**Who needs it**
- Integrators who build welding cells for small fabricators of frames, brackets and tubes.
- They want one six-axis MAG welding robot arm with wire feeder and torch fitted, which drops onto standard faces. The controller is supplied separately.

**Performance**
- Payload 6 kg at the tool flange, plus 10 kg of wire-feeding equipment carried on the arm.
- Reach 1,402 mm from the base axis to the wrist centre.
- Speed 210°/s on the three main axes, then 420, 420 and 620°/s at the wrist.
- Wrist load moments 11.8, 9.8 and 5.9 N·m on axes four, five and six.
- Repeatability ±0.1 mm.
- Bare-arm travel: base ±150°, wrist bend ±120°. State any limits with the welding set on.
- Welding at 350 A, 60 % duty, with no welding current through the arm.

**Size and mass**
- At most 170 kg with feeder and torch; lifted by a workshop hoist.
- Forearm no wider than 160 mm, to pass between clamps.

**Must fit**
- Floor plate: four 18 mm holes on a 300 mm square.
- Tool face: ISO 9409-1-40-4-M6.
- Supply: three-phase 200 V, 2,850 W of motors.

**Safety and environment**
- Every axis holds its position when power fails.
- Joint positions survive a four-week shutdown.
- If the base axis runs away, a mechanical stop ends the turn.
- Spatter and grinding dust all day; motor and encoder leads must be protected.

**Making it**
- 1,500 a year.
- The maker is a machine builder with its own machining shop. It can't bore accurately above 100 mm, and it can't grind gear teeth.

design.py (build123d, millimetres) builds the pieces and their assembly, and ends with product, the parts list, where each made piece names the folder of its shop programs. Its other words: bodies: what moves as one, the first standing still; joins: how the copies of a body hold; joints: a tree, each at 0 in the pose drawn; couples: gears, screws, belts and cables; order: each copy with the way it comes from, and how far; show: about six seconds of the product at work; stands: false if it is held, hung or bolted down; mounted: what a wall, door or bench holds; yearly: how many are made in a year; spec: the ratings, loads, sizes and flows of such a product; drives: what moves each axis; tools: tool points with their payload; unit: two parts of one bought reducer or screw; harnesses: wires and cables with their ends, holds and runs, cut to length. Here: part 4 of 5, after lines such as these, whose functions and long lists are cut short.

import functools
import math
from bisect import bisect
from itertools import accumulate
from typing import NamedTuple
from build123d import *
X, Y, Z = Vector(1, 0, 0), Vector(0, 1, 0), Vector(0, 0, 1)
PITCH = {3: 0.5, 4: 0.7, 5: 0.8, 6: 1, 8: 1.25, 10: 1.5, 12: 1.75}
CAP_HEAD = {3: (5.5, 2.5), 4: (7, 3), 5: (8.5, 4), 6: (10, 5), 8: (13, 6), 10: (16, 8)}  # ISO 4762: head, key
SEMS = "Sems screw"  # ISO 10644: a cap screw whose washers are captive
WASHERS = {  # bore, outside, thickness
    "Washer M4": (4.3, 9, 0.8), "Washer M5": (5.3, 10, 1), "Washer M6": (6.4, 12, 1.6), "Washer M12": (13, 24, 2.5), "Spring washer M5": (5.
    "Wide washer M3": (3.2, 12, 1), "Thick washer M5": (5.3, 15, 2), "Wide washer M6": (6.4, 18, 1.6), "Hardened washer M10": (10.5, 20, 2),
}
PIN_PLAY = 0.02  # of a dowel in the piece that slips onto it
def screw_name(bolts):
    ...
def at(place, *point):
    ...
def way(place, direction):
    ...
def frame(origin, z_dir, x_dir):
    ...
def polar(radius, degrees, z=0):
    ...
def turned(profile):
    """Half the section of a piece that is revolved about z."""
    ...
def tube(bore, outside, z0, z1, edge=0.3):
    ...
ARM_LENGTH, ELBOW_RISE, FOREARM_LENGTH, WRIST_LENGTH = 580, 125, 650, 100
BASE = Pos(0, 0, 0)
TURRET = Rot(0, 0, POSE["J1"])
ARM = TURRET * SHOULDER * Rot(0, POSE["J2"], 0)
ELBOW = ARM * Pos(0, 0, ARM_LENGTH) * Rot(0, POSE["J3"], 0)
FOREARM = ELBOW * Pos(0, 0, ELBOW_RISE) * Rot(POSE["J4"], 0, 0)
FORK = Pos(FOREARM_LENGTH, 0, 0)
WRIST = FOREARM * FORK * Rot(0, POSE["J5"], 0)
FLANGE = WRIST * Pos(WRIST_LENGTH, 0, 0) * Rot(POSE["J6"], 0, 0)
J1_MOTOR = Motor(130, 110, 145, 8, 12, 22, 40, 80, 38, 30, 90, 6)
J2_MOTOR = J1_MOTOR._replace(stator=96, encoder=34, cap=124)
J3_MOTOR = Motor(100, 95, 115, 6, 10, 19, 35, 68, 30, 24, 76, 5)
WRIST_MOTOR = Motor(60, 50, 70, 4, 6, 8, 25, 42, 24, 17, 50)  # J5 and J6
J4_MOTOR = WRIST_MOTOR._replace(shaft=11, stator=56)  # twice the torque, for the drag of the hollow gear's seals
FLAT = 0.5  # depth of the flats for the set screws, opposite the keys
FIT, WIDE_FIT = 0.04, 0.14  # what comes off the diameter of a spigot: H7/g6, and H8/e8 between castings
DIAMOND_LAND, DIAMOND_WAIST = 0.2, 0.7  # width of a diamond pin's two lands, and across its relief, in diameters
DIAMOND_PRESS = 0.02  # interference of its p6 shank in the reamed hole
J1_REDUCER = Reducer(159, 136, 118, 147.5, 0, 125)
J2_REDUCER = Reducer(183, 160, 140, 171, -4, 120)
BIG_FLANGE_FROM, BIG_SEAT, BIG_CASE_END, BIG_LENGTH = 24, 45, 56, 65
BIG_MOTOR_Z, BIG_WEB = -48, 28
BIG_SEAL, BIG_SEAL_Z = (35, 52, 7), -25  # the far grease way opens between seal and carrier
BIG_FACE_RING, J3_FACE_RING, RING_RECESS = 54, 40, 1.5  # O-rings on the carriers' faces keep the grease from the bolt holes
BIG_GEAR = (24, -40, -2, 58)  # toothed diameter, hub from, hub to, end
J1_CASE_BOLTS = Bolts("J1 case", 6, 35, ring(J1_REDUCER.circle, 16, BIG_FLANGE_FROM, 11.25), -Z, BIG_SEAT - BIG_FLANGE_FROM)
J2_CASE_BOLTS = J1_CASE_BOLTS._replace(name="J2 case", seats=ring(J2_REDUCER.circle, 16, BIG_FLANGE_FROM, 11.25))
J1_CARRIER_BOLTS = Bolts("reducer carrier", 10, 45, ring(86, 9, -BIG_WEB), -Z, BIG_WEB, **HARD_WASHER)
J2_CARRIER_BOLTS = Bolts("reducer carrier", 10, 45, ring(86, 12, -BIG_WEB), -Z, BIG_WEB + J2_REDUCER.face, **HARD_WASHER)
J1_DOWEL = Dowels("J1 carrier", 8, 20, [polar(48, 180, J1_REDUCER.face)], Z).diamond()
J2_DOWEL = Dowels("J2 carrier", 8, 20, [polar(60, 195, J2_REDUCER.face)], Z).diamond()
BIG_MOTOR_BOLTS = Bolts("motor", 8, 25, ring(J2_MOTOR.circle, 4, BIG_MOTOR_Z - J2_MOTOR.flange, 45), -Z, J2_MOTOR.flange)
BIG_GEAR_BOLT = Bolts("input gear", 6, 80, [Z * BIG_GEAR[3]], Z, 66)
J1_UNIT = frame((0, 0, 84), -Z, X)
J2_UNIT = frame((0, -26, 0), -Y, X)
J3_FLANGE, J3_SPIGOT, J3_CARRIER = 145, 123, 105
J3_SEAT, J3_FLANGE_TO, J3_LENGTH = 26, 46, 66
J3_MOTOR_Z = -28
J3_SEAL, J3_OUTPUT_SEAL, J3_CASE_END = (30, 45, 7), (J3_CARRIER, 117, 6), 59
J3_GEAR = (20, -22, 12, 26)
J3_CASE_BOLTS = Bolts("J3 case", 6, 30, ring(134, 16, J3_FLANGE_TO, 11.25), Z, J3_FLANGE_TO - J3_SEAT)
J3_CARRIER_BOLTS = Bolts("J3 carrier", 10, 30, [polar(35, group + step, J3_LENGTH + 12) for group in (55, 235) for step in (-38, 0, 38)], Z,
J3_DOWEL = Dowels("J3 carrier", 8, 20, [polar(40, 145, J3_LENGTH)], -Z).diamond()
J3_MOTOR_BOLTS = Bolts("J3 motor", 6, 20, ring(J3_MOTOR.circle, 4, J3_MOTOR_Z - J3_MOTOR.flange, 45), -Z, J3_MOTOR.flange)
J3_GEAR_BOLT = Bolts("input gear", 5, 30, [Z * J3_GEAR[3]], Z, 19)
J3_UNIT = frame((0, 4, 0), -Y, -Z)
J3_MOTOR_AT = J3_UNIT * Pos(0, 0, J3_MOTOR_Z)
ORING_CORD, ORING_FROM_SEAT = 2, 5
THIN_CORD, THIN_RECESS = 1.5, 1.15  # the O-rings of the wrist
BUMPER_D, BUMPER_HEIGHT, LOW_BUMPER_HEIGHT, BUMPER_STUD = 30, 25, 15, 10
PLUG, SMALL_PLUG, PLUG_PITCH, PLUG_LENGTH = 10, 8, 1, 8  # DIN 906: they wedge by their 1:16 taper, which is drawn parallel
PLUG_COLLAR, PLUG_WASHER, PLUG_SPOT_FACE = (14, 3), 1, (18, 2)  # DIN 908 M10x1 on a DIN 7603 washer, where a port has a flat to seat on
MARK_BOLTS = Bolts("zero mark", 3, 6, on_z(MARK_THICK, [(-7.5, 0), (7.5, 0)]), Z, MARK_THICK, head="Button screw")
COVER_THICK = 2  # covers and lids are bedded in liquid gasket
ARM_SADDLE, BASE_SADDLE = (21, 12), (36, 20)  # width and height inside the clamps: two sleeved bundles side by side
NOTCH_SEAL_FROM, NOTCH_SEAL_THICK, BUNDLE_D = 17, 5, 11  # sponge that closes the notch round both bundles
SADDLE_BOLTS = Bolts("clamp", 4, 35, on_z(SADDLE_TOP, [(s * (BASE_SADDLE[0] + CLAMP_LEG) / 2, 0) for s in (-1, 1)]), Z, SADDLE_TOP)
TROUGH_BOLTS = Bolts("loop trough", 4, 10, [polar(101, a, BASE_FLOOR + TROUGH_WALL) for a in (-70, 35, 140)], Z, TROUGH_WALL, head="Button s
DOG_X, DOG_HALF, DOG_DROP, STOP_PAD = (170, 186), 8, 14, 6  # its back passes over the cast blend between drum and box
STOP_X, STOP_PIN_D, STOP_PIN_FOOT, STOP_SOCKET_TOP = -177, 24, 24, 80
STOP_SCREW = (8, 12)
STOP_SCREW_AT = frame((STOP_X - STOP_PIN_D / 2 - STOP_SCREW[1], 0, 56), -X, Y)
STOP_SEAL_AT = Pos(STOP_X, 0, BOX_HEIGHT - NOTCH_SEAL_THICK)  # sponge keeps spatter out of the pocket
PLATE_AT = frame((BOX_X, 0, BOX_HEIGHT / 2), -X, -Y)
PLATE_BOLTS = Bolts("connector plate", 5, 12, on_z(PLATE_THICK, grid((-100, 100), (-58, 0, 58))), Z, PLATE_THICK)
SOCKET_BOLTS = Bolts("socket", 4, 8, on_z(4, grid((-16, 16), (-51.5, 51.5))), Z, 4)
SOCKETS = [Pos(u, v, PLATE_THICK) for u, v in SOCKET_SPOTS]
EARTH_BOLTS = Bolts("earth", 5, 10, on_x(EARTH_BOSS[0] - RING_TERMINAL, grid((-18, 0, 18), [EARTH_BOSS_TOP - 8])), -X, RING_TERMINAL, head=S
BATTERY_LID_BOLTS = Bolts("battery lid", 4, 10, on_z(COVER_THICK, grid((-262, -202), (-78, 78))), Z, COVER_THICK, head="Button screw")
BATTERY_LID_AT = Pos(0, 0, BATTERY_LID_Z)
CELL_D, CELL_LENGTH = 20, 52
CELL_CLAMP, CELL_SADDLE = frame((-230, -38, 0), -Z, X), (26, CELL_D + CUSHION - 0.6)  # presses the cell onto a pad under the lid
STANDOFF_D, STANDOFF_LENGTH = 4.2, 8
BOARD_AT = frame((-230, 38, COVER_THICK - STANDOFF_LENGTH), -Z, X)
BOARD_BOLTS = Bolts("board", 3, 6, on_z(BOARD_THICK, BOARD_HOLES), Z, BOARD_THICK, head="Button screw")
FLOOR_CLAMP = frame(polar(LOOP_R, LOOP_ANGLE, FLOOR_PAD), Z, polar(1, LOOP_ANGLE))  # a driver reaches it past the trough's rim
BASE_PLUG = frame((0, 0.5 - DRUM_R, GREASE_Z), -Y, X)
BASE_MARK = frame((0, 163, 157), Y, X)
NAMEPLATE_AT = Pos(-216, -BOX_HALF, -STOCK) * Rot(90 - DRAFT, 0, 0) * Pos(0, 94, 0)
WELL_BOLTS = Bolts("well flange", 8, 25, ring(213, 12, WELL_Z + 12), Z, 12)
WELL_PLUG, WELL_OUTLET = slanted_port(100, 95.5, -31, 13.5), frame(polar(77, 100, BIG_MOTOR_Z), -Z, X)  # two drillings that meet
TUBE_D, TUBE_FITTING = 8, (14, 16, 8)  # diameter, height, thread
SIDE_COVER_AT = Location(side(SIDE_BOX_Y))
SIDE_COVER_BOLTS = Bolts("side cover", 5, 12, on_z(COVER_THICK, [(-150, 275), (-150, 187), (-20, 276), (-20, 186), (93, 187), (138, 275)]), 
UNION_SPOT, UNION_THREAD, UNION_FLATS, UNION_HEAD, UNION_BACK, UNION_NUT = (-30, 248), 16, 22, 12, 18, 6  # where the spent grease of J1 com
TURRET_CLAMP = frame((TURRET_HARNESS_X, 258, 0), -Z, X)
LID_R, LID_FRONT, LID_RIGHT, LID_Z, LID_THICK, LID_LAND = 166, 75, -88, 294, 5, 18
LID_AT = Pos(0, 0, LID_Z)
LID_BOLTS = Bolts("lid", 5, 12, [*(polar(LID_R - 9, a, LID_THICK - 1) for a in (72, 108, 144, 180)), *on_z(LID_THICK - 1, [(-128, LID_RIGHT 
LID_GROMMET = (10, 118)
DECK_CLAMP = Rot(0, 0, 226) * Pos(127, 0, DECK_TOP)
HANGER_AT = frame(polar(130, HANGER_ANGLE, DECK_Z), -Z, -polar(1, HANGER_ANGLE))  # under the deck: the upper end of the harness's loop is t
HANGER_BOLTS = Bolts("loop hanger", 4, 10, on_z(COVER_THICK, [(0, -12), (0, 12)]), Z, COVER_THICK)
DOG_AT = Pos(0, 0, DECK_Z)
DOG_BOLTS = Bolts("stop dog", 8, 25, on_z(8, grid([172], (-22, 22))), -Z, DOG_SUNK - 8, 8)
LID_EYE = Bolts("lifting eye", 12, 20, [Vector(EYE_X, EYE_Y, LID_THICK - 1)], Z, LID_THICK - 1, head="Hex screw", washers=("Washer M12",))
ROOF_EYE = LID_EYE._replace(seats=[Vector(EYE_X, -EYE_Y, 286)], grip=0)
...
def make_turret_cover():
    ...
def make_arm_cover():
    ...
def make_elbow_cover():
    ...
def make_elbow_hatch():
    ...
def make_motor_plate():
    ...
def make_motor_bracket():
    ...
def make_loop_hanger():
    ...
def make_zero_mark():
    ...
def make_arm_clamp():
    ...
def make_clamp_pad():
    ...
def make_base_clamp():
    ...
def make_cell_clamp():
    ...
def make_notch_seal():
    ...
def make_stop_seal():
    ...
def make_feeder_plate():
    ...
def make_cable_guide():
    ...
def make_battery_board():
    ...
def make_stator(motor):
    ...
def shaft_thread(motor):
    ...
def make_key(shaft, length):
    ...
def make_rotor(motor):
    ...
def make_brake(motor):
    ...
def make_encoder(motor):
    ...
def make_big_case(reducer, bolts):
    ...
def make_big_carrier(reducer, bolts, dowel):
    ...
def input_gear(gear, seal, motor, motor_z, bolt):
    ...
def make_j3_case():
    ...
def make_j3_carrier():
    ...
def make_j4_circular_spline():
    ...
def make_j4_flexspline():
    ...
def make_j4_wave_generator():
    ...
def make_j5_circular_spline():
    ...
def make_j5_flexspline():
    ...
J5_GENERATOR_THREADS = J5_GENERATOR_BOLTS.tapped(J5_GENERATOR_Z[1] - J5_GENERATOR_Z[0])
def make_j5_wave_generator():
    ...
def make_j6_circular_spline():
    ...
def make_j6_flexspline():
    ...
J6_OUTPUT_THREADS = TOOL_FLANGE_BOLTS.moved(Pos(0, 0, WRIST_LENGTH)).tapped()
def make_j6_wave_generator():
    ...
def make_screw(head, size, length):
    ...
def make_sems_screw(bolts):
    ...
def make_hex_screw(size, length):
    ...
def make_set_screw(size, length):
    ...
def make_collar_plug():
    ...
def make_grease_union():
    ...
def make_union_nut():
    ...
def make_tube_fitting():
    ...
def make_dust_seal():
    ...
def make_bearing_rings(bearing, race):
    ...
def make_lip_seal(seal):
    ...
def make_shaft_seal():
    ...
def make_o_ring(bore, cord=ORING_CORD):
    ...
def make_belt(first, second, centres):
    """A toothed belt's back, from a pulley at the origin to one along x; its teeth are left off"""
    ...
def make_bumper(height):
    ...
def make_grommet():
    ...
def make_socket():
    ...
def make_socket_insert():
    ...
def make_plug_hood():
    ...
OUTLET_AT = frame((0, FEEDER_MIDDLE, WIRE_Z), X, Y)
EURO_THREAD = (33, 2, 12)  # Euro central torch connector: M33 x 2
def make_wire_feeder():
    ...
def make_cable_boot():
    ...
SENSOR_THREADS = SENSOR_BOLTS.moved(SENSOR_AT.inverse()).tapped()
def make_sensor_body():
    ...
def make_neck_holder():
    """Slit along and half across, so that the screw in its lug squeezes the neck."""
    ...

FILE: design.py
def make_torch_neck():
    with BuildPart() as neck:
        with BuildLine(Plane.XZ):
            stem = Line((0, NECK_FROM), (0, NECK_BEND_Z))
            bend = JernArc(stem @ 1, stem % 1, NECK_BEND_R, NECK_ANGLE)
            Line(bend @ 1, bend @ 1 + (bend % 1) * NECK_END)
        with BuildSketch(Plane.XY.offset(NECK_FROM)):
            Circle((NECK_D - FIT) / 2)
            Circle(GAS_R, mode=Mode.SUBTRACT)
        sweep()
    return neck.part


def make_gas_diffuser():
    with BuildPart() as diffuser:
        revolve(turned([(3, 0), (11, 0, 1), (11, 4), (7, 4), (7, 32), (6, 34), (6, 56), (3, 56)]), Axis.Z)
        with Locations(frame((0, 0, 41), X, Y), frame((0, 0, 41), Y, X)):
            Cylinder(1, 14, mode=Mode.SUBTRACT)
    return diffuser.part


def make_nozzle_insulator():
    return turned_piece([(7, 4), (11, 4), (11, 10), (9, 10), (9, 32), (7, 32)])


def make_contact_tip():
    return turned_piece([(0.65, 48), (3, 48), (3, 56), (4.5, 56), (4.5, 80), (2.5, NOZZLE_LENGTH + 1), (0.65, NOZZLE_LENGTH + 1)])


def make_gas_nozzle():
    return turned_piece([(9, 10), (11, 10), *((r, seam + step) for seam in (34, 52) for r, step in ((11, -0.5), (10.5, 0), (11, 0.5))), (11, 70), (9, NOZZLE_LENGTH), (7.5, NOZZLE_LENGTH), (9, 70)])


# ================================================================ places
J1_AT, J2_AT, J3_AT = TURRET * J1_UNIT, TURRET * CHEEK_UNIT, ELBOW * J3_UNIT
J4_AT, BARREL_AT, J5_AT, CROSS_AT, J6_AT = ELBOW * J4_SEAT, FOREARM * J4_UNIT, FOREARM * FORK * J5_UNIT, WRIST * CROSS, WRIST * J6_UNIT
J1_INPUT = J1_AT * Rot(0, 0, -90)  # the motor's sockets face the side cover
CARRIER_FACES = [J1_AT * Pos(0, 0, J1_REDUCER.face), J2_AT * Pos(0, 0, J2_REDUCER.face)]
TOOL_AT, FEEDER = FLANGE * TOOL, ELBOW * FEEDER_AT
MOTORS = {
    "J1": J1_INPUT * Pos(0, 0, BIG_MOTOR_Z), "J2": J2_AT * Pos(0, 0, BIG_MOTOR_Z), "J3": ELBOW * J3_MOTOR_AT,
    "J4": ELBOW * J4_MOTOR_AT, "J5": FOREARM * J5_MOTOR_AT, "J6": FOREARM * J6_MOTOR_AT,
}
WRIST_MOTORS = [MOTORS["J5"], MOTORS["J6"]]
GEAR_SHAFTS = [CROSS_AT * Rot(0, 0, 180 / MITRE_TEETH), J6_AT * Rot(0, 0, 180)]
RIM_OUT = Pos(0, 0, 2 * PULLEY_MIDDLE) * Rot(180, 0, 0)  # the two pulleys of a belt have their rims on opposite sides
BELT_Y = PULLEY_Y - PULLEY_RIM
J4_BELT_Z = ELBOW_FRONT + J4_PULLEY_Z - J4_MOTOR_AT.position.X
SMALL_PULLEYS = [*(place * Pos(0, 0, BELT_Y - BAY_FLOOR) for place in WRIST_MOTORS), GEAR_SHAFTS[0] * Pos(0, 0, BELT_Y) * RIM_OUT]
MOTOR_PULLEY_AT, MIDDLE_PULLEY_AT, LARGE_PULLEY_AT = MOTORS["J4"] * Pos(0, 0, J4_BELT_Z), J5_AT * Pos(0, 0, BELT_Y) * RIM_OUT, J4_AT * Pos(0, 0, J4_PULLEY_Z) * RIM_OUT
PULLEY_SHAFTS = [*((place, WRIST_MOTOR.shaft) for place in SMALL_PULLEYS), (MOTOR_PULLEY_AT, J4_MOTOR.shaft), (MIDDLE_PULLEY_AT, WRIST_MOTOR.shaft), (LARGE_PULLEY_AT, J4_SHAFT)]
SET_SCREW = 4  # the keys carry the torque; these hold the hubs endwise
SET_SCREWS = [
    *(place * frame((shaft / 2 - FLAT + SET_SCREW, 0, PULLEY_MIDDLE), X, Y) for place, shaft in PULLEY_SHAFTS),
    *(place * frame((SMALL_BEARING[0] / 2 - FLAT + SET_SCREW, 0, MITRE_SCREW_Z), X, Y) for place in GEAR_SHAFTS),
]
KEY_PLACES = [*(place * seat for place in GEAR_SHAFTS for seat in KEY_SEATS[:2]), *(J5_AT * seat for seat in KEY_SEATS[1:])]
SMALL_BEARINGS = [*(place * Pos(0, 0, z) for place in GEAR_SHAFTS for z in BEARING_AT), *(J5_AT * Pos(0, 0, z) for z in J5_BEARING_AT)]
MARKS = [("base", BASE_MARK), *(("turret", TURRET * p) for p in TURRET_MARKS), *(("lower arm", ARM * p) for p in ARM_MARKS), ("elbow", ELBOW * DRUM_MARK), ("elbow", ELBOW * ELBOW_MARK), ("forearm", BARREL_AT * BARREL_MARK)]
UNION_AT = TURRET * SIDE_COVER_AT * Pos(*UNION_SPOT, COVER_THICK)
TAPER_PLUGS = [BASE_PLUG, TURRET * CHEEK_UNIT * CHEEK_PLUG, UNION_AT * Pos(0, 0, UNION_HEAD), J1_AT * WELL_PLUG]
COLLAR_PLUGS = [*(ARM * p for p in [*ARM_PLUGS, ARM_TOP_PLUG]), ELBOW * ELBOW_PLUG]
SMALL_PLUGS = [WRIST * p for p in WRIST_PLUGS]
STOP_PADS = [TURRET * DOG_AT * frame((DOG_X[0], s * (DOG_HALF + STOP_PAD / 2), -DOG_DROP / 2), X, Y) for s in (1, -1)]
CUPS = [TOOL_AT * frame(p, X, Y) for p in SENSOR_BOLTS.seats]
BUMPERS = [*(TURRET * p for p in TURRET_BUMPERS), ARM * ARM_BUMPER]
ARM_SADDLES = [TURRET * SIDE_COVER_AT * TURRET_CLAMP, *(ARM * ARM_COVER_AT * p for p in ARM_CLAMPS), ELBOW * ELBOW_COVER_AT * ELBOW_CLAMP, ELBOW * ROOF_CLAMP]
NOTCH_SEALS = [ARM_SADDLES[k] * frame(Y * y, -Y, X) for k, y in ((0, -NOTCH_SEAL_FROM), (3, NOTCH_SEAL_FROM + NOTCH_SEAL_THICK))]
BASE_CLAMPS = [FLOOR_CLAMP, TURRET * DECK_CLAMP, FEEDER * GUIDE_CLAMP]
LINERS = [place * Pos(0, 0, BASE_SADDLE[1] / 2) for place in BASE_CLAMPS]
CELL_AT = BATTERY_LID_AT * CELL_CLAMP * frame((0, -CELL_LENGTH / 2, CELL_SADDLE[1] - CELL_D / 2), Y, X)
GROMMETS = [TURRET * LID_AT * Pos(*LID_GROMMET, LID_THICK - COVER_THICK) * Rot(0, 0, 90), ELBOW * HATCH_AT]

# Every set of screws: its body, and the screws in the product's frame. Cap screws are class 12.9; all go in with thread locker but the earth screws, which seat on bare metal.
SCREWS = {name: (body, bolts.moved(place)) for name, body, bolts, place in [
    ("J1 case", "base", J1_CASE_BOLTS, J1_UNIT),
    ("loop trough", "base", TROUGH_BOLTS, BASE),
    ("floor clamp", "base", SADDLE_BOLTS, BASE_CLAMPS[0]),
    ("connector plate", "base", PLATE_BOLTS, PLATE_AT),
    ("power socket", "base", SOCKET_BOLTS, PLATE_AT * SOCKETS[0]),
    ("signal socket", "base", SOCKET_BOLTS, PLATE_AT * SOCKETS[1]),
    ("earth", "base", EARTH_BOLTS, BASE),
    ("battery lid", "base", BATTERY_LID_BOLTS, BATTERY_LID_AT),
    ("cell", "base", CELL_BOLTS, BATTERY_LID_AT * CELL_CLAMP),
    ("board", "base", BOARD_BOLTS, BATTERY_LID_AT * BOARD_AT),
    ("J1 carrier", "turret", J1_CARRIER_BOLTS, J1_AT),
    ("J1 motor", "turret", BIG_MOTOR_BOLTS, J1_AT),
    ("J1 gear", "J1 rotor", BIG_GEAR_BOLT, J1_AT),
    ("well", "turret", WELL_BOLTS, J1_AT),
    ("stop dog", "turret", DOG_BOLTS, TURRET * DOG_AT),
    ("loop hanger", "turret", HANGER_BOLTS, TURRET * HANGER_AT),
    ("deck clamp", "turret", SADDLE_BOLTS, BASE_CLAMPS[1]),
    ("J2 carrier", "turret", J2_CARRIER_BOLTS, J2_AT),
    ("J2 motor", "turret", BIG_MOTOR_BOLTS, J2_AT),
    ("J2 gear", "J2 rotor", BIG_GEAR_BOLT, J2_AT),
    ("lid", "turret", LID_BOLTS, TURRET * LID_AT),
    ("lid eye", "turret", LID_EYE, TURRET * LID_AT),
    ("roof eye", "turret", ROOF_EYE, TURRET),
    ("turret cover", "turret", SIDE_COVER_BOLTS, TURRET * SIDE_COVER_AT),
    ("J2 case", "lower arm", J2_CASE_BOLTS, ARM * J2_UNIT),
    ("J3 carrier", "lower arm", J3_CARRIER_BOLTS, ARM * ARM_TOP_UNIT),
    ("arm cover", "lower arm", ARM_COVER_BOLTS, ARM * ARM_COVER_AT),
    ("arm earth", "lower arm", ARM_EARTH, ARM),
    ("air bleed", "lower arm", ARM_BLEED, ARM),
    ("J3 case", "elbow", J3_CASE_BOLTS, J3_AT),
    ("J3 motor", "elbow", J3_MOTOR_BOLTS, J3_AT),
    ("J3 gear", "J3 rotor", J3_GEAR_BOLT, J3_AT),
    ("J4 case", "elbow", J4_CASE_BOLTS, J4_AT),
    ("J4 motor", "elbow", J4_MOTOR_BOLTS, MOTORS["J4"]),
    ("J4 bracket", "elbow", BRACKET_BOLTS, MOTORS["J4"]),
    ("elbow cover", "elbow", ELBOW_COVER_BOLTS, ELBOW * ELBOW_COVER_AT),
    ("roof clamp", "elbow", ROOF_CLAMP_BOLTS, ARM_SADDLES[4]),
    ("hatch", "elbow", HATCH_BOLTS, ELBOW * HATCH_AT),
    ("feeder seat", "elbow", SEAT_BOLTS, ELBOW),
    ("feeder plate", "elbow", FEEDER_PLATE_BOLTS, FEEDER),
    ("feeder", "elbow", FEEDER_BOLTS, FEEDER),
    ("cable guide", "elbow", GUIDE_BOLTS, FEEDER),
    ("guide clamp", "elbow", SADDLE_BOLTS, BASE_CLAMPS[2]),
    ("barrel", "forearm", BARREL_BOLTS, BARREL_AT),
    ("sleeve", "forearm", SLEEVE_BOLTS, BARREL_AT),
    ("forearm", "forearm", FOREARM_BOLTS, BARREL_AT),
    ("J5 motor", "forearm", WRIST_MOTOR_BOLTS, MOTORS["J5"]),
    ("J6 motor", "forearm", WRIST_MOTOR_BOLTS, MOTORS["J6"]),
    ("J5 plate", "forearm", MOTOR_PLATE_BOLTS, MOTORS["J5"]),
    ("J6 plate", "forearm", MOTOR_PLATE_BOLTS, MOTORS["J6"]),
    ("J5 output", "forearm", J5_OUTPUT_BOLTS, J5_AT),
    ("J5 generator", "J5 input", J5_GENERATOR_BOLTS, J5_AT),
    ("retainer", "forearm", RETAINER_BOLTS, FOREARM * FORK * CROSS),
    ("left cover", "forearm", SHELL_BOLTS, FOREARM * SHELLS[0]),
    ("right cover", "forearm", SHELL_BOLTS, FOREARM * SHELLS[1]),
    ("J5 case", "wrist", J5_CASE_BOLTS, WRIST * J5_UNIT),
    ("trunnion", "wrist", TRUNNION_BOLTS, CROSS_AT),
    ("cartridge", "wrist", CARTRIDGE_BOLTS, J6_AT),
    ("J6 generator", "J6 input", GENERATOR_BOLT, J6_AT),
    ("J6 case", "wrist", J6_CASE_BOLTS, J6_AT),
    ("tool flange", "flange", TOOL_FLANGE_BOLTS, TOOL_AT),
    ("tool", "flange", TOOL_BOLTS, TOOL_AT),
    ("post", "flange", POST_BOLTS, TOOL_AT),
    ("sensor", "flange", SENSOR_BOLTS, TOOL_AT),
    *((f"arm clamp {k}", body, ARM_CLAMP_BOLTS, place) for k, (body, place) in enumerate(zip(("turret", "lower arm", "lower arm", "elbow"), ARM_SADDLES), 1)),
    *((f"zero mark {k}", body, MARK_BOLTS, place) for k, (body, place) in enumerate(MARKS, 1)),
]}
# Every set of dowels: its body, the piece that they are pressed into, and the pins in the product's frame
DOWELS = {f"{pins.name} dowels": (body, piece, pins.moved(place)) for body, piece, pins, place in [
    ("turret", "Motor well", J1_DOWEL, J1_AT),
    ("turret", "Turret", J2_DOWEL, J2_AT),
    ("lower arm", "Lower arm", J3_DOWEL, ARM * ARM_TOP_UNIT),
    ("forearm", "Barrel", FOREARM_DOWEL, BARREL_AT),
    ("flange", "Tool flange", J6_DOWELS, TOOL_AT),
    ("flange", "Tool flange", TOOL_DOWEL, TOOL_AT),
    ("flange", "Torch bracket", POST_DOWELS, TOOL_AT),
    ("flange", "Torch post", SENSOR_DOWELS, TOOL_AT),
]}
FASTENINGS = {**SCREWS, **{name: (body, pins) for name, (body, _, pins) in DOWELS.items()}}
FASTENERS = [(name, piece, Location(Plane(p, x_dir=getattr(these, "relief", None), z_dir=these.out))) for name, (_, these) in FASTENINGS.items() for piece, spots in these.stack() for p in spots]


def copies(piece, places):
    return [place * piece for place in places]


def fitted(name):
    return [place for _, piece, place in FASTENERS if piece == name]


def screws(name):
    bolts = next(b for _, b in SCREWS.values() if screw_name(b) == name)
    return copies(make_sems_screw(bolts) if bolts.head == SEMS else make_screw(bolts.head, bolts.size, bolts.length), fitted(name))


def washers(name):
    return copies(turned_piece(washer_profile(name)), fitted(name))


def make_diamond_pin(d, length):
    """A round shank, and a head that touches its hole only with two lands, toward +y and -y."""
    shank, head, waist = (d + DIAMOND_PRESS) / 2, (d - PIN_PLAY) / 2, DIAMOND_WAIST * d / 2
    land = polar(head, math.degrees(math.acos(DIAMOND_LAND)))
    point = land.Y * waist / (waist - land.X)
    with BuildPart() as pin:
        revolve(turned([(0, 0), (shank, 0, d / 10), (shank, length / 2), (head, length / 2), (head, length, d / 10), (0, length)]), Axis.Z)
        with BuildSketch(Plane.XY.offset(length)):
            Circle(d)
            Polygon((waist, 0), (0, point), (-waist, 0), (0, -point), mode=Mode.SUBTRACT)
        extrude(amount=-length / 2, mode=Mode.SUBTRACT)
    return pin.part


def dowels(pins):
    pin = make_diamond_pin(pins.d, pins.length) if pins.relief else turned_piece(tube(0, pins.d, 0, pins.length, pins.d / 10))
    return copies(pin, fitted(pins.stack()[0][0]))


if __name__ == "__main__":
    small_inner, small_outer = make_bearing_rings(SMALL_BEARING, 10.6)
    fork_inner, fork_outer = make_bearing_rings(FORK_BEARING, 36)
    assembly = Compound(children=[
        BASE * make_base(),  # Base-1
        PLATE_AT * make_connector_plate(),  # Connector plate-1
        *copies(make_socket(), [PLATE_AT * p for p in SOCKETS]),  # Socket housing
        *copies(make_socket_insert(), [PLATE_AT * p for p in SOCKETS]),  # Socket insert
        *copies(make_plug_hood(), [PLATE_AT * p for p in SOCKETS]),  # Plug hood
        BATTERY_LID_AT * make_battery_lid(),  # Battery lid-1
        *copies(turned_piece(tube(3, STANDOFF_D, 0, STANDOFF_LENGTH, 0.1)), [BATTERY_LID_AT * frame((p.X, p.Y, COVER_THICK), -Z, X) for p in STANDOFFS]),  # Standoff
        BATTERY_LID_AT * BOARD_AT * make_battery_board(),  # Battery board-1
        CELL_AT * turned_piece(tube(0, CELL_D, 0, CELL_LENGTH, 1)),  # Lithium cell-1
        BATTERY_LID_AT * CELL_CLAMP * make_cell_clamp(),  # Cell clamp-1
        NAMEPLATE_AT * make_nameplate(),  # Nameplate-1
        BASE * make_dust_seal(),  # Dust seal-1
        BASE * make_loop_trough(),  # Loop trough-1
        Pos(STOP_X, 0, STOP_PIN_FOOT) * make_stop_pin(),  # Stop pin-1
        STOP_SCREW_AT * make_set_screw(*STOP_SCREW),  # Stop pin screw-1
        *copies(make_stop_seal(), [STOP_SEAL_AT * Rot(0, 0, turn) for turn in (0, 180)]),  # Stop seal
        J1_UNIT * make_big_case(J1_REDUCER, J1_CASE_BOLTS),  # J1 reducer case-1
        J1_AT * make_big_carrier(J1_REDUCER, J1_CARRIER_BOLTS, J1_DOWEL),  # J1 reducer carrier-1
        J1_INPUT * input_gear(BIG_GEAR, BIG_SEAL, J1_MOTOR, BIG_MOTOR_Z, BIG_GEAR_BOLT),  # J1 input gear-1
        J1_UNIT * Pos(0, 0, BIG_SEAT + ORING_FROM_SEAT) * make_o_ring(J1_REDUCER.spigot - 3),  # J1 O-ring-1
        ARM * J2_UNIT * make_big_case(J2_REDUCER, J2_CASE_BOLTS),  # J2 reducer case-1
        J2_AT * make_big_carrier(J2_REDUCER, J2_CARRIER_BOLTS, J2_DOWEL),  # J2 reducer carrier-1
        J2_AT * input_gear(BIG_GEAR, BIG_SEAL, J2_MOTOR, BIG_MOTOR_Z, BIG_GEAR_BOLT),  # J2 input gear-1
        ARM * J2_UNIT * Pos(0, 0, BIG_SEAT + ORING_FROM_SEAT) * make_o_ring(J2_REDUCER.spigot - 3),  # J2 O-ring-1
        *copies(make_o_ring(BIG_FACE_RING), [p * Pos(0, 0, -RING_RECESS / 2) for p in CARRIER_FACES]),  # Face O-ring
        *copies(make_lip_seal(BIG_SEAL), [p * Pos(0, 0, BIG_SEAL_Z) for p in (J1_AT, J2_AT)]),  # Main lip seal
        J1_AT * make_motor_well(),  # Motor well-1
        J1_AT * WELL_OUTLET * make_tube_fitting(),  # Tube fitting-1
        UNION_AT * make_grease_union(),  # Grease union-1
        UNION_AT * Pos(0, 0, -COVER_THICK) * make_union_nut(),  # Union nut-1
        MOTORS["J1"] * make_stator(J1_MOTOR),  # J1 stator-1
        MOTORS["J1"] * make_rotor(J1_MOTOR),  # J1 rotor-1
        MOTORS["J1"] * make_brake(J1_MOTOR),  # J1 brake-1
        MOTORS["J1"] * make_encoder(J1_MOTOR),  # J1 encoder-1
        TURRET * make_turret(),  # Turret-1
        TURRET * DOG_AT * make_stop_dog(),  # Stop dog-1
        *copies(make_stop_pad(), STOP_PADS),  # Stop pad
        TURRET * HANGER_AT * make_loop_hanger(),  # Loop hanger-1
        TURRET * LID_AT * make_turret_lid(),  # Turret lid-1
        TURRET * SIDE_COVER_AT * make_turret_cover(),  # Turret cover-1
        MOTORS["J2"] * make_stator(J2_MOTOR),  # J2 stator-1
        MOTORS["J2"] * make_rotor(J2_MOTOR),  # J2 rotor-1
        MOTORS["J2"] * make_brake(J2_MOTOR),  # J2 brake-1
        MOTORS["J2"] * make_encoder(J2_MOTOR),  # J2 encoder-1
        ARM * make_lower_arm(),  # Lower arm-1
        ARM * ARM_COVER_AT * make_arm_cover(),  # Arm cover-1
        J3_AT * make_j3_case(),  # J3 reducer case-1
        ARM * ARM_TOP_UNIT * make_j3_carrier(),  # J3 reducer carrier-1
        J3_AT * input_gear(J3_GEAR, J3_SEAL, J3_MOTOR, J3_MOTOR_Z, J3_GEAR_BOLT),  # J3 input gear-1
        J3_AT * Pos(0, 0, J3_SEAT - ORING_FROM_SEAT) * make_o_ring(J3_SPIGOT - 3),  # J3 O-ring-1
        ARM * ARM_TOP_UNIT * Pos(0, 0, J3_LENGTH + RING_RECESS / 2) * make_o_ring(J3_FACE_RING),  # J3 face O-ring-1
        J3_AT * Pos(0, 0, -2 - J3_SEAL[2]) * make_lip_seal(J3_SEAL),  # J3 lip seal-1
        J3_AT * frame(Z * J3_CASE_END, -Z, X) * make_lip_seal(J3_OUTPUT_SEAL),  # J3 output seal-1
        MOTORS["J3"] * make_stator(J3_MOTOR),  # J3 stator-1
        MOTORS["J3"] * make_rotor(J3_MOTOR),  # J3 rotor-1
        MOTORS["J3"] * make_brake(J3_MOTOR),  # J3 brake-1
        MOTORS["J3"] * make_encoder(J3_MOTOR),  # J3 encoder-1
        ELBOW * make_elbow_housing(),  # Elbow housing-1
        ELBOW * ELBOW_COVER_AT * make_elbow_cover(),  # Elbow cover-1
        ELBOW * HATCH_AT * make_elbow_hatch(),  # Elbow hatch-1
        MOTORS["J4"] * make_stator(J4_MOTOR),  # J4 stator-1
        MOTORS["J4"] * make_rotor(J4_MOTOR),  # J4 rotor-1
        MOTORS["J4"] * make_brake(J4_MOTOR),  # J4 brake-1
        MOTORS["J4"] * make_encoder(J4_MOTOR),  # J4 encoder-1
        *copies(make_stator(WRIST_MOTOR), WRIST_MOTORS),  # Wrist stator
        *copies(make_rotor(WRIST_MOTOR), WRIST_MOTORS),  # Wrist rotor
        *copies(make_brake(WRIST_MOTOR), WRIST_MOTORS),  # Wrist brake
        *copies(make_encoder(WRIST_MOTOR), WRIST_MOTORS),  # Wrist encoder
        MOTORS["J4"] * make_motor_bracket(),  # Motor bracket-1
        *copies(make_motor_plate(), WRIST_MOTORS),  # Motor plate
        *copies(make_small_pulley(), SMALL_PULLEYS),  # Small pulley
        MOTOR_PULLEY_AT * make_motor_pulley(),  # Motor pulley-1
        MIDDLE_PULLEY_AT * make_middle_pulley(),  # Middle pulley-1
        LARGE_PULLEY_AT * make_large_pulley(),  # Large pulley-1
        MOTORS["J4"] * Pos(0, 0, J4_BELT_Z + PULLEY_MIDDLE) * Rot(0, 0, 180) * make_belt(MIDDLE_PULLEY, LARGE_PULLEY, J4_CENTRES),  # J4 belt-1
        MOTORS["J5"] * Pos(0, 0, BELT_Y - BAY_FLOOR + PULLEY_MIDDLE) * make_belt(SMALL_PULLEY, MIDDLE_PULLEY, J5_CENTRES),  # J5 belt-1
        MOTORS["J6"] * Pos(0, 0, BELT_Y - BAY_FLOOR + PULLEY_MIDDLE) * make_belt(SMALL_PULLEY, SMALL_PULLEY, J6_CENTRES),  # J6 belt-1
        J4_AT * make_j4_circular_spline(),  # J4 circular spline-1
        BARREL_AT * make_j4_flexspline(),  # J4 flexspline-1
        J4_AT * make_j4_wave_generator(),  # J4 wave generator-1
        BARREL_AT * make_barrel(),  # Barrel-1
        BARREL_AT * make_cable_sleeve(),  # Cable sleeve-1
        FOREARM * make_forearm(),  # Forearm-1
        FOREARM * DRAIN_PLUG * make_set_screw(SMALL_PLUG, PLUG_LENGTH),  # Drain plug-1
        *copies(make_forearm_cover(), [FOREARM * p for p in SHELLS]),  # Forearm cover
        WRIST * J5_UNIT * make_j5_circular_spline(),  # J5 circular spline-1
        J5_AT * make_j5_flexspline(),  # J5 flexspline-1
        J5_AT * make_j5_wave_generator(),  # J5 wave generator-1
        J5_AT * make_generator_flange(),  # Generator flange-1
        J5_AT * make_j5_shaft(),  # J5 shaft-1
        J5_AT * make_j5_hub(),  # J5 hub-1
        J5_AT * turned_piece(tube(*SHIM[:2], PULLEY_Y - SPACER, PULLEY_Y, 0.1)),  # Spacer ring-1
        J5_AT * Pos(0, 0, J5_FACE + THIN_RECESS / 2) * make_o_ring(J5_BORE, THIN_CORD),  # Hub O-ring-1
        WRIST * J5_UNIT * Pos(0, 0, J5_BACK - THIN_RECESS / 2) * make_o_ring(J5_RING, THIN_CORD),  # J5 O-ring-1
        CROSS_AT * Pos(0, 0, TRUNNION_SEAT - THIN_RECESS / 2) * make_o_ring(TRUNNION_D, THIN_CORD),  # Trunnion O-ring-1
        J6_AT * Pos(0, 0, WRIST_NOSE - THIN_RECESS / 2) * make_o_ring(J6_SPIGOT, THIN_CORD),  # J6 O-ring-1
        *copies(make_shaft_seal(), [CROSS_AT * Pos(0, 0, CROSS_SEAL_Z), J5_AT * Pos(0, 0, J5_SEAL_Z)]),  # Shaft seal
        WRIST * make_wrist_body(),  # Wrist body-1
        CROSS_AT * make_trunnion(),  # Trunnion-1
        CROSS_AT * Pos(0, 0, FORK_BEARING_Z) * fork_inner,  # Fork bearing inner ring-1
        CROSS_AT * Pos(0, 0, FORK_BEARING_Z) * fork_outer,  # Fork bearing outer ring-1
        FOREARM * FORK * CROSS * make_bearing_retainer(),  # Bearing retainer-1
        J6_AT * make_bearing_cartridge(),  # Bearing cartridge-1
        *copies(small_inner, SMALL_BEARINGS),  # Shaft bearing inner ring
        *copies(small_outer, SMALL_BEARINGS),  # Shaft bearing outer ring
        *copies(make_gear_shaft(), GEAR_SHAFTS),  # Gear shaft
        *copies(make_key(SMALL_BEARING[0], SHAFT_KEY_LENGTH), KEY_PLACES),  # Key
        *copies(make_mitre_gear(), GEAR_SHAFTS),  # Mitre gear
        *copies(turned_piece(tube(*SHIM[:2], BEARING_AT[0] - SHIM[2], BEARING_AT[0], 0.05)), GEAR_SHAFTS),  # Shim
        J6_AT * make_j6_circular_spline(),  # J6 circular spline-1
        TOOL_AT * Pos(0, 0, -WRIST_LENGTH) * make_j6_flexspline(),  # J6 flexspline-1
        GEAR_SHAFTS[1] * make_j6_wave_generator(),  # J6 wave generator-1
        J6_AT * make_wrist_ring(),  # Wrist ring-1
        TOOL_AT * make_tool_flange(),  # Tool flange-1
        TOOL_AT * make_torch_bracket(),  # Torch bracket-1
        TOOL_AT * make_torch_post(),  # Torch post-1
        TOOL_AT * TORCH_PAD_AT * make_torch_insulator(),  # Torch insulator-1
        *copies(make_torch_bush(), CUPS),  # Torch bush
        *copies(turned_piece(tube(0, CUP_BORE + 0.2, -CUP_DEPTH, CAP_THICK - CUP_DEPTH)), CUPS),  # Bush cap
        TOOL_AT * SENSOR_AT * make_sensor_body(),  # Shock sensor-1
        TOOL_AT * SENSOR_AT * turned_piece(SENSOR_HOOD),  # Sensor hood-1
        TOOL_AT * SENSOR_AT * make_neck_holder(),  # Neck holder-1

        TOOL_AT * SENSOR_AT * turned_piece(tube(NECK_D, 25, HOLDER_TO, HOLDER_TO + 7, 1)),  # Neck collar-1
        TOOL_AT * SENSOR_AT * make_torch_neck(),  # Torch neck-1
        TOOL_AT * NOZZLE_AT * make_gas_diffuser(),  # Gas diffuser-1
        TOOL_AT * NOZZLE_AT * make_nozzle_insulator(),  # Nozzle insulator-1
        TOOL_AT * NOZZLE_AT * make_contact_tip(),  # Contact tip-1
        TOOL_AT * NOZZLE_AT * make_gas_nozzle(),  # Gas nozzle-1
        ELBOW * make_feeder_seat(),  # Feeder seat-1
        FEEDER * make_feeder_plate(),  # Feeder plate-1
        FEEDER * make_cable_guide(),  # Cable guide-1
        *copies(make_insulating_bush(), [FEEDER * Pos(x, y, 0) for x, y in FEEDER_FEET]),  # Insulating bush
        *copies(make_insulating_washer(), fitted("Insulating washer")),  # Insulating washer
        FEEDER * make_wire_feeder(),  # Wire feeder-1
        FEEDER * OUTLET_AT * make_cable_boot(),  # Torch cable plug-1
        *copies(make_arm_clamp(), ARM_SADDLES),  # Arm clamp
        *copies(make_clamp_pad(), [*ARM_SADDLES, BATTERY_LID_AT * CELL_CLAMP]),  # Clamp pad
        *copies(make_base_clamp(), BASE_CLAMPS),  # Base clamp
        *copies(make_clamp_liner(), LINERS),  # Clamp liner
        *copies(make_grommet(), GROMMETS),  # Grommet
        *copies(make_notch_seal(), NOTCH_SEALS),  # Notch seal
        *copies(make_bumper(BUMPER_HEIGHT), BUMPERS),  # Bumper
        ARM * ARM_BACK_BUMPER * make_bumper(LOW_BUMPER_HEIGHT),  # Low bumper-1
        *copies(make_zero_mark(), [place for _, place in MARKS]),  # Zero mark
        *copies(make_collar_plug(), COLLAR_PLUGS),  # Grease plug
        *copies(make_set_screw(PLUG, PLUG_LENGTH), TAPER_PLUGS),  # Taper grease plug
        *copies(make_set_screw(SMALL_PLUG, PLUG_LENGTH), SMALL_PLUGS),  # Small grease plug
        *copies(make_set_screw(3, SET_SCREW), SET_SCREWS),  # Set screw
        *screws("Button screw M3x6"),  # Button screw M3x6
        *screws("Button screw M4x10"),  # Button screw M4x10
        *screws("Button screw M6x16"),  # Button screw M6x16
        *screws("Cap screw M3x8"),  # Cap screw M3x8
        *screws("Cap screw M3x10"),  # Cap screw M3x10
        *screws("Cap screw M3x25"),  # Cap screw M3x25
        *screws("Cap screw M4x8"),  # Cap screw M4x8
        *screws("Cap screw M4x10"),  # Cap screw M4x10
        *screws("Cap screw M4x12"),  # Cap screw M4x12
        *screws("Cap screw M4x16"),  # Cap screw M4x16
        *screws("Cap screw M4x20"),  # Cap screw M4x20
        *screws("Cap screw M4x30"),  # Cap screw M4x30
        *screws("Cap screw M4x35"),  # Cap screw M4x35
        *screws("Cap screw M5x10"),  # Cap screw M5x10
        *screws("Cap screw M5x12"),  # Cap screw M5x12
        *screws("Cap screw M5x20"),  # Cap screw M5x20
        *screws("Cap screw M5x30"),  # Cap screw M5x30
        *screws("Cap screw M6x16"),  # Cap screw M6x16
        *screws("Cap screw M6x20"),  # Cap screw M6x20
        *screws("Cap screw M6x30"),  # Cap screw M6x30
        *screws("Cap screw M6x35"),  # Cap screw M6x35
        *screws("Cap screw M6x80"),  # Cap screw M6x80
        *screws("Cap screw M8x20"),  # Cap screw M8x20
        *screws("Cap screw M8x25"),  # Cap screw M8x25
        *screws("Sems screw M3x10"),  # Sems screw M3x10
        *screws("Sems screw M4x12"),  # Sems screw M4x12
        *screws("Sems screw M4x20"),  # Sems screw M4x20
        *screws("Sems screw M5x10"),  # Sems screw M5x10
        *screws("Sems screw M5x55"),  # Sems screw M5x55
        *screws("Sems screw M6x30"),  # Sems screw M6x30
        *screws("Sems screw M10x30"),  # Sems screw M10x30
        *screws("Sems screw M10x45"),  # Sems screw M10x45
        *copies(make_hex_screw(LID_EYE.size, LID_EYE.length), fitted("Hex screw M12x20")),  # Hex screw M12x20
        *washers("Washer M12"),  # Washer M12
        *washers("Wide washer M6"),  # Wide washer M6
        *dowels(POST_DOWELS),  # Dowel 4x10
        *dowels(TOOL_DOWEL),  # Dowel 6x12
        *dowels(J6_DOWELS),  # Diamond pin 4x10
        *dowels(J1_DOWEL),  # Diamond pin 8x20
        *dowels(SENSOR_DOWELS),  # Ceramic dowel 5x16
    ])


# ================================================================ pieces, order and product
CREAM, BLUE, BLACK = "#e4d9b8 paint", "#2b4160 paint", "#1b1b1e paint"
CAST, BAR, SHEET, PLATE = "aluminium A356", "aluminium 6061-T6", "steel DC01", "mild steel S235"
LAMINATE = ("phenolic laminate", "#6b4226 plastic")
MADE = {
    "Base": ("cast iron", BLUE), "Connector plate": (PLATE, BLUE), "Battery lid": (SHEET, BLUE), "Battery board": ("FR4", "green plastic"),
    "Nameplate": ("stainless steel 304", "stainless steel"), "Motor well": ("cast iron", "cast iron"),
    "Turret": (CAST, CREAM), "Turret lid": (CAST, CREAM), "Turret cover": (SHEET, CREAM), "Loop hanger": (SHEET, "zinc steel"),
    "Lower arm": (CAST, CREAM), "Arm cover": (SHEET, CREAM), "Elbow housing": (CAST, CREAM), "Elbow cover": (SHEET, CREAM), "Elbow hatch": (SHEET, CREAM),
    "Stop dog": ("alloy steel 42CrMo4", "blackened steel"), "Stop pad": ("TPU", "#b9772a plastic"), "Notch seal": ("foam", "black rubber"),
    "Stop pin": ("alloy steel 42CrMo4", "blackened steel"), "Stop seal": ("foam", "black rubber"), "Loop trough": ("PP", "white plastic"), "Clamp liner": ("rubber NBR", "black rubber"),
    "J5 shaft": ("alloy steel 42CrMo4", "steel"), "J5 hub": ("steel C45", "steel"), "Generator flange": ("steel C45", "steel"),
    "Motor bracket": ("aluminium 5052-H32", "aluminium"), "Motor plate": (PLATE, "zinc steel"),
    "Motor pulley": (BAR, "aluminium"), "Small pulley": (BAR, "aluminium"), "Middle pulley": (BAR, "aluminium"), "Large pulley": (BAR, "aluminium"),
    "Barrel": (CAST, CREAM), "Cable sleeve": ("PA6", "white plastic"), "Forearm": (CAST, CREAM), "Forearm cover": (CAST, CREAM), "Wrist body": (CAST, CREAM),
    "Trunnion": ("steel C45", "steel"), "Bearing retainer": ("steel C45", "steel"), "Bearing cartridge": (BAR, "aluminium"), "Gear shaft": ("alloy steel 42CrMo4", "steel"),
    "Mitre gear": ("alloy steel 42CrMo4", "blackened steel"), "Wrist ring": (BAR, "aluminium"), "Tool flange": ("alloy steel 42CrMo4", "steel"),
    "Torch bracket": (BAR, "aluminium"), "Torch post": (BAR, "aluminium"), "Torch bush": LAMINATE, "Torch insulator": LAMINATE,
    "Feeder seat": (BAR, CREAM), "Feeder plate": (PLATE, CREAM), "Cable guide": (PLATE, CREAM), "Insulating bush": LAMINATE, "Insulating washer": LAMINATE,
    "Arm clamp": ("aluminium 5052-H32", "aluminium"), "Base clamp": ("aluminium 5052-H32", "aluminium"), "Cell clamp": ("aluminium 5052-H32", "aluminium"),
    "Clamp pad": ("rubber NBR", "black rubber"), "Zero mark": ("aluminium 5052-H32", "aluminium"),
}


def threads(cuts):
    return [{"male": False, "d": c.d, "pitch": c.pitch(), "from": list(p), "to": list(p - c.out * c.depth)} for c in cuts for p in c.spots]


def euro_thread(male, place):
    d, pitch, length = EURO_THREAD
    return [{"male": male, "d": d, "pitch": pitch, "from": list(at(place, Z * OUTLET_X)), "to": list(at(place, Z * (OUTLET_X + length)))}]


def axial_thread(male, d, pitch, z0, z1):
    return {"male": male, "d": d, "pitch": pitch, "from": [0, 0, z0], "to": [0, 0, z1]}


def unit(name, finish, parts):
    """The parts of one bought unit: grams, and what else is said of each."""
    return {part: {"bought": name, "finish": finish, "material": "steel", "grams": grams, **more} for part, (grams, more) in parts.items()}


def servo(axis, name, motor, grams):
    rotor = {"finish": "steel", **({"threads": threads(shaft_thread(motor))} if motor.end_screw else {})}
    return unit(name, BLACK, {f"{axis} {part}": (g, more) for part, g, more in zip(("stator", "rotor", "brake", "encoder"), grams, ({}, rotor, {}, {}))})


def sold_screw(b):
    if b.head != SEMS:
        return {"bought": f"{STANDARDS[b.head][0]} M{b.size}x{b.length}", "finish": STANDARDS[b.head][1]}
    discs = [(b.size, b.length - b.lift()), (CAP_HEAD[b.size][0], b.size), *(WASHERS[washer][1:] for washer in b.washers)]
    return {"bought": f"socket cap screw M{b.size}x{b.length} with captive " + " and ".join(washer.lower().rpartition(" ")[0] for washer in b.washers), "material": "steel",
            "finish": "zinc steel" if b.name == "earth" else "blackened steel", "grams": round(STEEL_DENSITY * sum(math.pi / 4 * d * d * high for d, high in discs), 1),
            "threads": [axial_thread(True, b.size, PITCH[b.size], 0, b.lift() - b.length)]}


STEEL_DENSITY = 0.00785
STANDARDS = {"Cap screw": ("ISO4762", "blackened steel"), "Button screw": ("ISO7380", "blackened steel"), "Hex screw": ("ISO4017", "zinc steel")}
BOUGHT = {
    **servo("J1", "AC servo motor 200 V 750 W 3.6 Nm at 2000 rpm, wound for 4500 rpm at most, 130 frame, with 24 V brake and 17-bit absolute encoder", J1_MOTOR, (4100, 1600, 1500, 300)),
    **servo("J2", "AC servo motor 200 V 1200 W 6 Nm at 1900 rpm, wound for 4500 rpm at most, 130 frame, with 24 V brake and 17-bit absolute encoder", J2_MOTOR, (4800, 1900, 1500, 300)),
    **servo("J3", "AC servo motor 200 V 500 W 2.4 Nm at 2000 rpm, wound for 4500 rpm at most, 100 frame, with 24 V brake and 17-bit absolute encoder", J3_MOTOR, (2400, 900, 800, 200)),
    **servo("J4", "AC servo motor 200 V 200 W 0.64 Nm at 3000 rpm, 6000 rpm at most, 60 frame, with 24 V brake and 17-bit absolute encoder", J4_MOTOR, (640, 230, 300, 70)),
    **servo("Wrist", "AC servo motor 200 V 100 W 0.32 Nm at 3000 rpm, 6000 rpm at most, 60 frame, with 24 V brake and 17-bit absolute encoder", WRIST_MOTOR, (420, 150, 250, 70)),
    **unit("two-stage cycloidal reducer RV-42N-126, 412 Nm, with main bearings, seal, dowel hole and input gear", "steel", {
        "J1 reducer case": (2300, {}), "J1 reducer carrier": (4000, {"threads": threads(J1_CARRIER_BOLTS.tapped())}), "J1 input gear": (380, {})}),
    **unit("two-stage cycloidal reducer RV-60N-121, 600 Nm, with main bearings, seal, dowel hole and input gear", "steel", {
        "J2 reducer case": (3100, {"finish": CREAM}), "J2 reducer carrier": (5800, {"threads": threads(J2_CARRIER_BOLTS.tapped())}), "J2 input gear": (380, {})}),
    **unit("two-stage cycloidal reducer RV-20E-105, 167 Nm, with main bearings, seal seat, dowel hole and input gear", "steel", {
        "J3 reducer case": (1800, {}), "J3 reducer carrier": (2900, {"threads": threads(J3_CARRIER_BOLTS.tapped())}), "J3 input gear": (150, {})}),
    **unit("hollow strain wave reducer size 25, 50:1, 51 Nm, with long keyed input shaft, crossed roller bearing and seals", "steel", {
        "J4 circular spline": (1000, {}), "J4 flexspline": (750, {"threads": threads(BARREL_BOLTS.tapped())}), "J4 wave generator": (350, {})}),
    **unit("flat strain wave reducer CSD-20-50-2UH, 17 Nm, with crossed roller bearing and output seal", "steel", {
        "J5 circular spline": (370, {}), "J5 flexspline": (220, {"threads": threads(J5_OUTPUT_BOLTS.tapped())}), "J5 wave generator": (60, {"threads": threads(J5_GENERATOR_THREADS)})}),
    **unit("strain wave reducer size 17, 50:1, 16 Nm, with crossed roller bearing and seals", "steel", {
        "J6 circular spline": (340, {}), "J6 flexspline": (260, {"threads": threads(J6_OUTPUT_THREADS)}), "J6 wave generator": (80, {})}),
    **unit("sealed ball bearing 6906-2RS 30x47x9", "steel", {"Fork bearing inner ring": (18, {}), "Fork bearing outer ring": (32, {})}),
    **unit("heavy-duty modular connector size 16B, 6 poles 40 A, 36 poles 10 A and earth, 400 V, with locking levers and screen gland", "#77726c paint", {
        "Socket housing": (150, {"material": "aluminium"}), "Socket insert": (110, {"material": "PC", "finish": "grey plastic"}), "Plug hood": (320, {"material": "aluminium"})}),
    **unit("air-cooled MAG torch 350 A with shock sensor", "aluminium", {
        "Shock sensor": (480, {"material": "aluminium", "threads": threads(SENSOR_THREADS)}), "Sensor hood": (320, {"material": "PA6", "finish": "#4a5160 plastic"}), "Neck holder": (220, {"finish": "steel"}),
        "Torch neck": (260, {"material": "brass", "finish": "stainless steel"}), "Gas diffuser": (45, {"material": "brass", "finish": "brass"}), "Nozzle insulator": (12, {"material": "ceramic", "finish": "white plastic"}),
        "Neck collar": (3, {"material": "PTFE", "finish": "white plastic"}), "Contact tip": (15, {"material": "copper", "finish": "copper"}), "Gas nozzle": (85, {"material": "copper", "finish": "copper"})}),
    "Wire feeder": {"bought": "four-roll wire feeder 24 V 80 W with tacho and gas valve", "material": "aluminium", "finish": "#4b4843 paint", "grams": 4000, "threads": euro_thread(True, OUTLET_AT)},
    "Torch cable plug": {"bought": "Euro torch connector with nut and boot, 400 A", "material": "PA6", "finish": "#3f7fc4 plastic", "grams": 250, "threads": euro_thread(False, BASE)},
    "Shaft bearing inner ring": {"bought": "BEARING 688"}, "Shaft bearing outer ring": {"bought": "BEARING 688"},
    **{name: {"bought": f"ORING {bore}x{ORING_CORD}"} for name, bore in (
        ("J1 O-ring", J1_REDUCER.spigot - 3), ("J2 O-ring", J2_REDUCER.spigot - 3), ("J3 O-ring", J3_SPIGOT - 3), ("Face O-ring", BIG_FACE_RING), ("J3 face O-ring", J3_FACE_RING))},
    **{name: {"bought": f"ORING {bore}x{THIN_CORD}"} for name, bore in (("Hub O-ring", J5_BORE), ("J5 O-ring", J5_RING), ("Trunnion O-ring", TRUNNION_D), ("J6 O-ring", J6_SPIGOT))},
    "Shaft seal": {"bought": "radial shaft seal 8x14x4", "material": "rubber FKM", "finish": "black rubber", "grams": 1},
    "Main lip seal": {"bought": "radial shaft seal 35x52x7", "material": "rubber FKM", "finish": "black rubber", "grams": 14},
    "J3 lip seal": {"bought": "radial shaft seal 30x45x7", "material": "rubber FKM", "finish": "black rubber", "grams": 11},
    "J3 output seal": {"bought": "radial shaft seal 105x117x6", "material": "rubber NBR", "finish": "black rubber", "grams": 20},
    "Dust seal": {"bought": "axial lip seal 300x316", "material": "rubber NBR", "finish": "black rubber", "grams": 30},
    "Bush cap": {"bought": "silicone blanking plug for a 13 mm hole", "material": "silicone", "finish": "black rubber", "grams": 0.5},
    "Tube fitting": {"bought": "straight push-in fitting M10x1 for 8 mm tube, with inner hexagon", "material": "brass", "finish": "brass", "grams": 18, "threads": [axial_thread(True, PLUG, PLUG_PITCH, 0, -TUBE_FITTING[2])]},
    **unit("bulkhead union M16x1.5, 8 mm tube to M10x1, with nut", "brass", {
        "Grease union": (60, {"material": "brass", "threads": [axial_thread(True, UNION_THREAD, 1.5, 0, -UNION_BACK), axial_thread(False, PLUG, PLUG_PITCH, UNION_HEAD, 0)]}),
        "Union nut": (11, {"material": "brass", "threads": [axial_thread(False, UNION_THREAD, 1.5, 0, -UNION_NUT)]})}),
    **{f"{axis} belt": {"bought": f"toothed belt HTD {length}-3M-6", "material": "rubber CR", "finish": "black rubber", "grams": round(length / 65)} for axis, length in (("J4", 282), ("J5", 447), ("J6", 624))},
    **{name: {"bought": f"polyurethane bumper {BUMPER_D}x{height} with M8 steel stud", "material": "TPU", "finish": "#b9772a plastic", "grams": grams, "threads": [axial_thread(True, 8, PITCH[8], 0, -BUMPER_STUD)]}
       for name, height, grams in (("Bumper", BUMPER_HEIGHT, 35), ("Low bumper", LOW_BUMPER_HEIGHT, 26))},
    "Grommet": {"bought": "split rubber grommet for a 35 hole in 2 mm panels, with lips for two cables of 5 to 10", "material": "rubber NBR", "finish": "black rubber", "grams": 8},
    "Lithium cell": {"bought": "primary lithium cell ER20505 3.6 V with protection fuse and leads", "material": "steel", "finish": "#6a3f8f plastic", "grams": 35},
    "Standoff": {"bought": "STANDOFF M3x8"}, "Washer M12": {"bought": "ISO7089 M12"},
    **{f"Dowel {size}": {"bought": f"ISO2338 {size}"} for size in ("4x10", "6x12")},
    **{f"Diamond pin {size}": {"bought": f"hardened diamond locating pin {size}, shank p6", "material": "steel", "finish": "steel", "grams": grams} for size, grams in (("4x10", 0.8), ("8x20", 6.1))},
    **{name: {"bought": sold, "material": "steel", "finish": "steel", "grams": grams} for name, sold, grams in (
        ("Wide washer M6", "large washer ISO 7093 6.4x18x1.6", 2.8), ("Key", "parallel key DIN 6885 A 2x2x6", 0.2))},
    "Ceramic dowel 5x16": {"bought": "zirconia dowel pin 5x16", "material": "ceramic", "finish": "white plastic", "grams": 1.8},
    **{name: {"bought": f"bearing shim ring {SHIM[0]}x{SHIM[1]}x{thick}", "material": "steel", "finish": "steel", "grams": thick / 4} for name, thick in (("Shim", SHIM[2]), ("Spacer ring", SPACER))},
    **{name: {"bought": sold, "material": "steel", "finish": "blackened steel", "grams": grams, "threads": [axial_thread(True, d, PLUG_PITCH, 0, -length)]} for name, sold, d, length, grams in (
        ("Grease plug", "collar screw plug DIN 908 M10x1 with captive sealing washer", PLUG, PLUG_LENGTH - PLUG_WASHER, 7),
        ("Taper grease plug", "taper screw plug DIN 906 M10x1", PLUG, PLUG_LENGTH, 4), *((name, "taper screw plug DIN 906 M8x1", SMALL_PLUG, PLUG_LENGTH, 2) for name in ("Small grease plug", "Drain plug")))},
    "Set screw": {"bought": "ISO4026 M3x4"}, "Stop pin screw": {"bought": "ISO4026 M8x12"},
    **{screw_name(b): sold_screw(b) for _, b in SCREWS.values()},
}


def named(piece, *numbers):
    return [f"{piece}-{k}" for k in numbers]


def stack_copies(wanted):
    """The copies in one set of fasteners, layer by layer."""
    return [[f"{piece}-{k}" for k, name in enumerate((name for name, kind, _ in FASTENERS if kind == piece), 1) if name == wanted] for piece, _ in FASTENINGS[wanted][1].stack()]


def motor_copies(axis, parts=("stator", "rotor", "brake", "encoder")):
    number = int(axis[1])
    return [f"{axis} {part}-1" if number < 5 else f"Wrist {part}-{number - 4}" for part in parts]


def motor_case(axis):
    return motor_copies(axis, ("stator", "brake", "encoder"))


TORCH_PARTS = ["Shock sensor-1", "Sensor hood-1", "Neck holder-1", "Neck collar-1", "Torch neck-1", "Gas diffuser-1", "Nozzle insulator-1", "Contact tip-1", "Gas nozzle-1"]
BODIES = {
    "base": ["Base-1"],
    "turret": ["Turret-1", "Motor well-1", "Turret lid-1", "Turret cover-1", "J1 reducer carrier-1", "J2 reducer carrier-1", *named("Face O-ring", 1, 2), *named("Main lip seal", 1, 2), *motor_case("J1"), *motor_case("J2"),
               "Loop hanger-1", "Arm clamp-1", "Clamp pad-1", "Base clamp-2", "Clamp liner-2", "Grommet-1", "Notch seal-1", *named("Bumper", 1, 2), "Stop dog-1", *named("Stop pad", 1, 2), *named("Zero mark", 2, 3),
               "Tube fitting-1", "Grease union-1", "Union nut-1", *named("Taper grease plug", 2, 3, 4)],
    "lower arm": ["Lower arm-1", "Arm cover-1", "J2 reducer case-1", "J2 O-ring-1", "J3 reducer carrier-1", "J3 face O-ring-1", *named("Arm clamp", 2, 3), *named("Clamp pad", 2, 3), "Bumper-3", "Low bumper-1",
                  *named("Zero mark", 4, 5), *named("Grease plug", 1, 2, 3)],
    "elbow": ["Elbow housing-1", "Elbow cover-1", "Elbow hatch-1", "J3 reducer case-1", "J3 O-ring-1", "J3 lip seal-1", "J3 output seal-1", *motor_case("J3"), *motor_case("J4"), "Motor bracket-1",
              "J4 belt-1", "J4 circular spline-1", "Feeder seat-1", "Feeder plate-1", "Cable guide-1", *named("Insulating bush", 1, 2, 3, 4), "Wire feeder-1",
              "Torch cable plug-1", *named("Arm clamp", 4, 5), *named("Clamp pad", 4, 5), "Base clamp-3", "Clamp liner-3", "Grommet-2", "Notch seal-2", *named("Zero mark", 6, 7), "Grease plug-4"],
    "forearm": ["Forearm-1", "Drain plug-1", "Barrel-1", "Cable sleeve-1", "J4 flexspline-1", *named("Forearm cover", 1, 2), *motor_case("J5"), *motor_case("J6"), *named("Motor plate", 1, 2), "J5 belt-1", "J6 belt-1",
                "J5 flexspline-1", "J5 hub-1", "Hub O-ring-1", "Shaft seal-2", *named("Shaft bearing outer ring", 5, 6), "Fork bearing outer ring-1", "Bearing retainer-1", "Zero mark-8"],
    "wrist": ["Wrist body-1", "J5 circular spline-1", "Trunnion-1", "Fork bearing inner ring-1", "Bearing cartridge-1", *named("Shaft bearing outer ring", 1, 2, 3, 4), "J6 circular spline-1", "Wrist ring-1",
              "J5 O-ring-1", "J6 O-ring-1", "Trunnion O-ring-1", "Shaft seal-1", *named("Small grease plug", 1, 2)],
    "flange": ["Tool flange-1", "J6 flexspline-1", "Torch bracket-1", "Torch post-1", "Torch insulator-1", *named("Torch bush", 1, 2), *named("Bush cap", 1, 2), *TORCH_PARTS],
    "J1 rotor": ["J1 rotor-1", "J1 input gear-1"],
    "J2 rotor": ["J2 rotor-1", "J2 input gear-1"],
    "J3 rotor": ["J3 rotor-1", "J3 input gear-1"],
    "J4 rotor": ["J4 rotor-1", "Motor pulley-1", "Set screw-4"],
    "J4 input": ["J4 wave generator-1", "Large pulley-1", "Set screw-6"],
    "J5 rotor": ["Wrist rotor-1", "Small pulley-1", "Set screw-1"],
    "J5 input": ["J5 wave generator-1", "Generator flange-1", "J5 shaft-1", "Spacer ring-1", *named("Key", 5, 6), "Middle pulley-1", "Set screw-5", *named("Shaft bearing inner ring", 5, 6)],
    "J6 rotor": ["Wrist rotor-2", "Small pulley-2", "Set screw-2"],
    "J6 cross shaft": ["Gear shaft-1", "Mitre gear-1", "Shim-1", "Small pulley-3", *named("Key", 1, 2), *named("Set screw", 3, 7), *named("Shaft bearing inner ring", 1, 2)],
    "J6 input": ["Gear shaft-2", "Mitre gear-2", "Shim-2", "J6 wave generator-1", *named("Key", 3, 4), "Set screw-8", *named("Shaft bearing inner ring", 3, 4)],
}


def put(names, place, direction=Z, travel=60):
    return {"put": [names] if isinstance(names, str) else names, "from": list(way(place, direction)), "travel": travel}


def led_in(name, place, *moves):
    return {"put": [name], "path": [list(way(place, move)) for move in moves]}


def belt(axis):  # a closed belt, slipped over its pulleys while the motor is slid in
    return {"put": [f"{axis} belt-1"], "in_place": "wound"}


def drive(*sets):
    return [put(layer, BASE, FASTENINGS[name][1].out, FASTENINGS[name][1].length + 6) for name in sets for layer in stack_copies(name)]


def drive_inside(name, place, *moves):
    return [led_in(copy, place, *moves) for copy in stack_copies(name)[-1]]


def group(name, first, *steps):
    return {"group": name, "steps": [{"put": [first] if isinstance(first, str) else first}, *steps]}


def set_screw(number):
    return put(f"Set screw-{number}", SET_SCREWS[number - 1], Z, 16)


def shaft_bearing(number):
    return put(named("Shaft bearing inner ring", number) + named("Shaft bearing outer ring", number), SMALL_BEARINGS[number - 1], Z * (-1) ** number, 20)


def key(number):
    return put(f"Key-{number}", KEY_PLACES[number - 1], Z, 10)


def gear_shaft_steps(number):
    place = GEAR_SHAFTS[number - 1]
    return [shaft_bearing(2 * number - 1), shaft_bearing(2 * number), put(f"Gear shaft-{number}", place), put(f"Shim-{number}", place, -Z, 20), key(2 * number - 1), key(2 * number)]
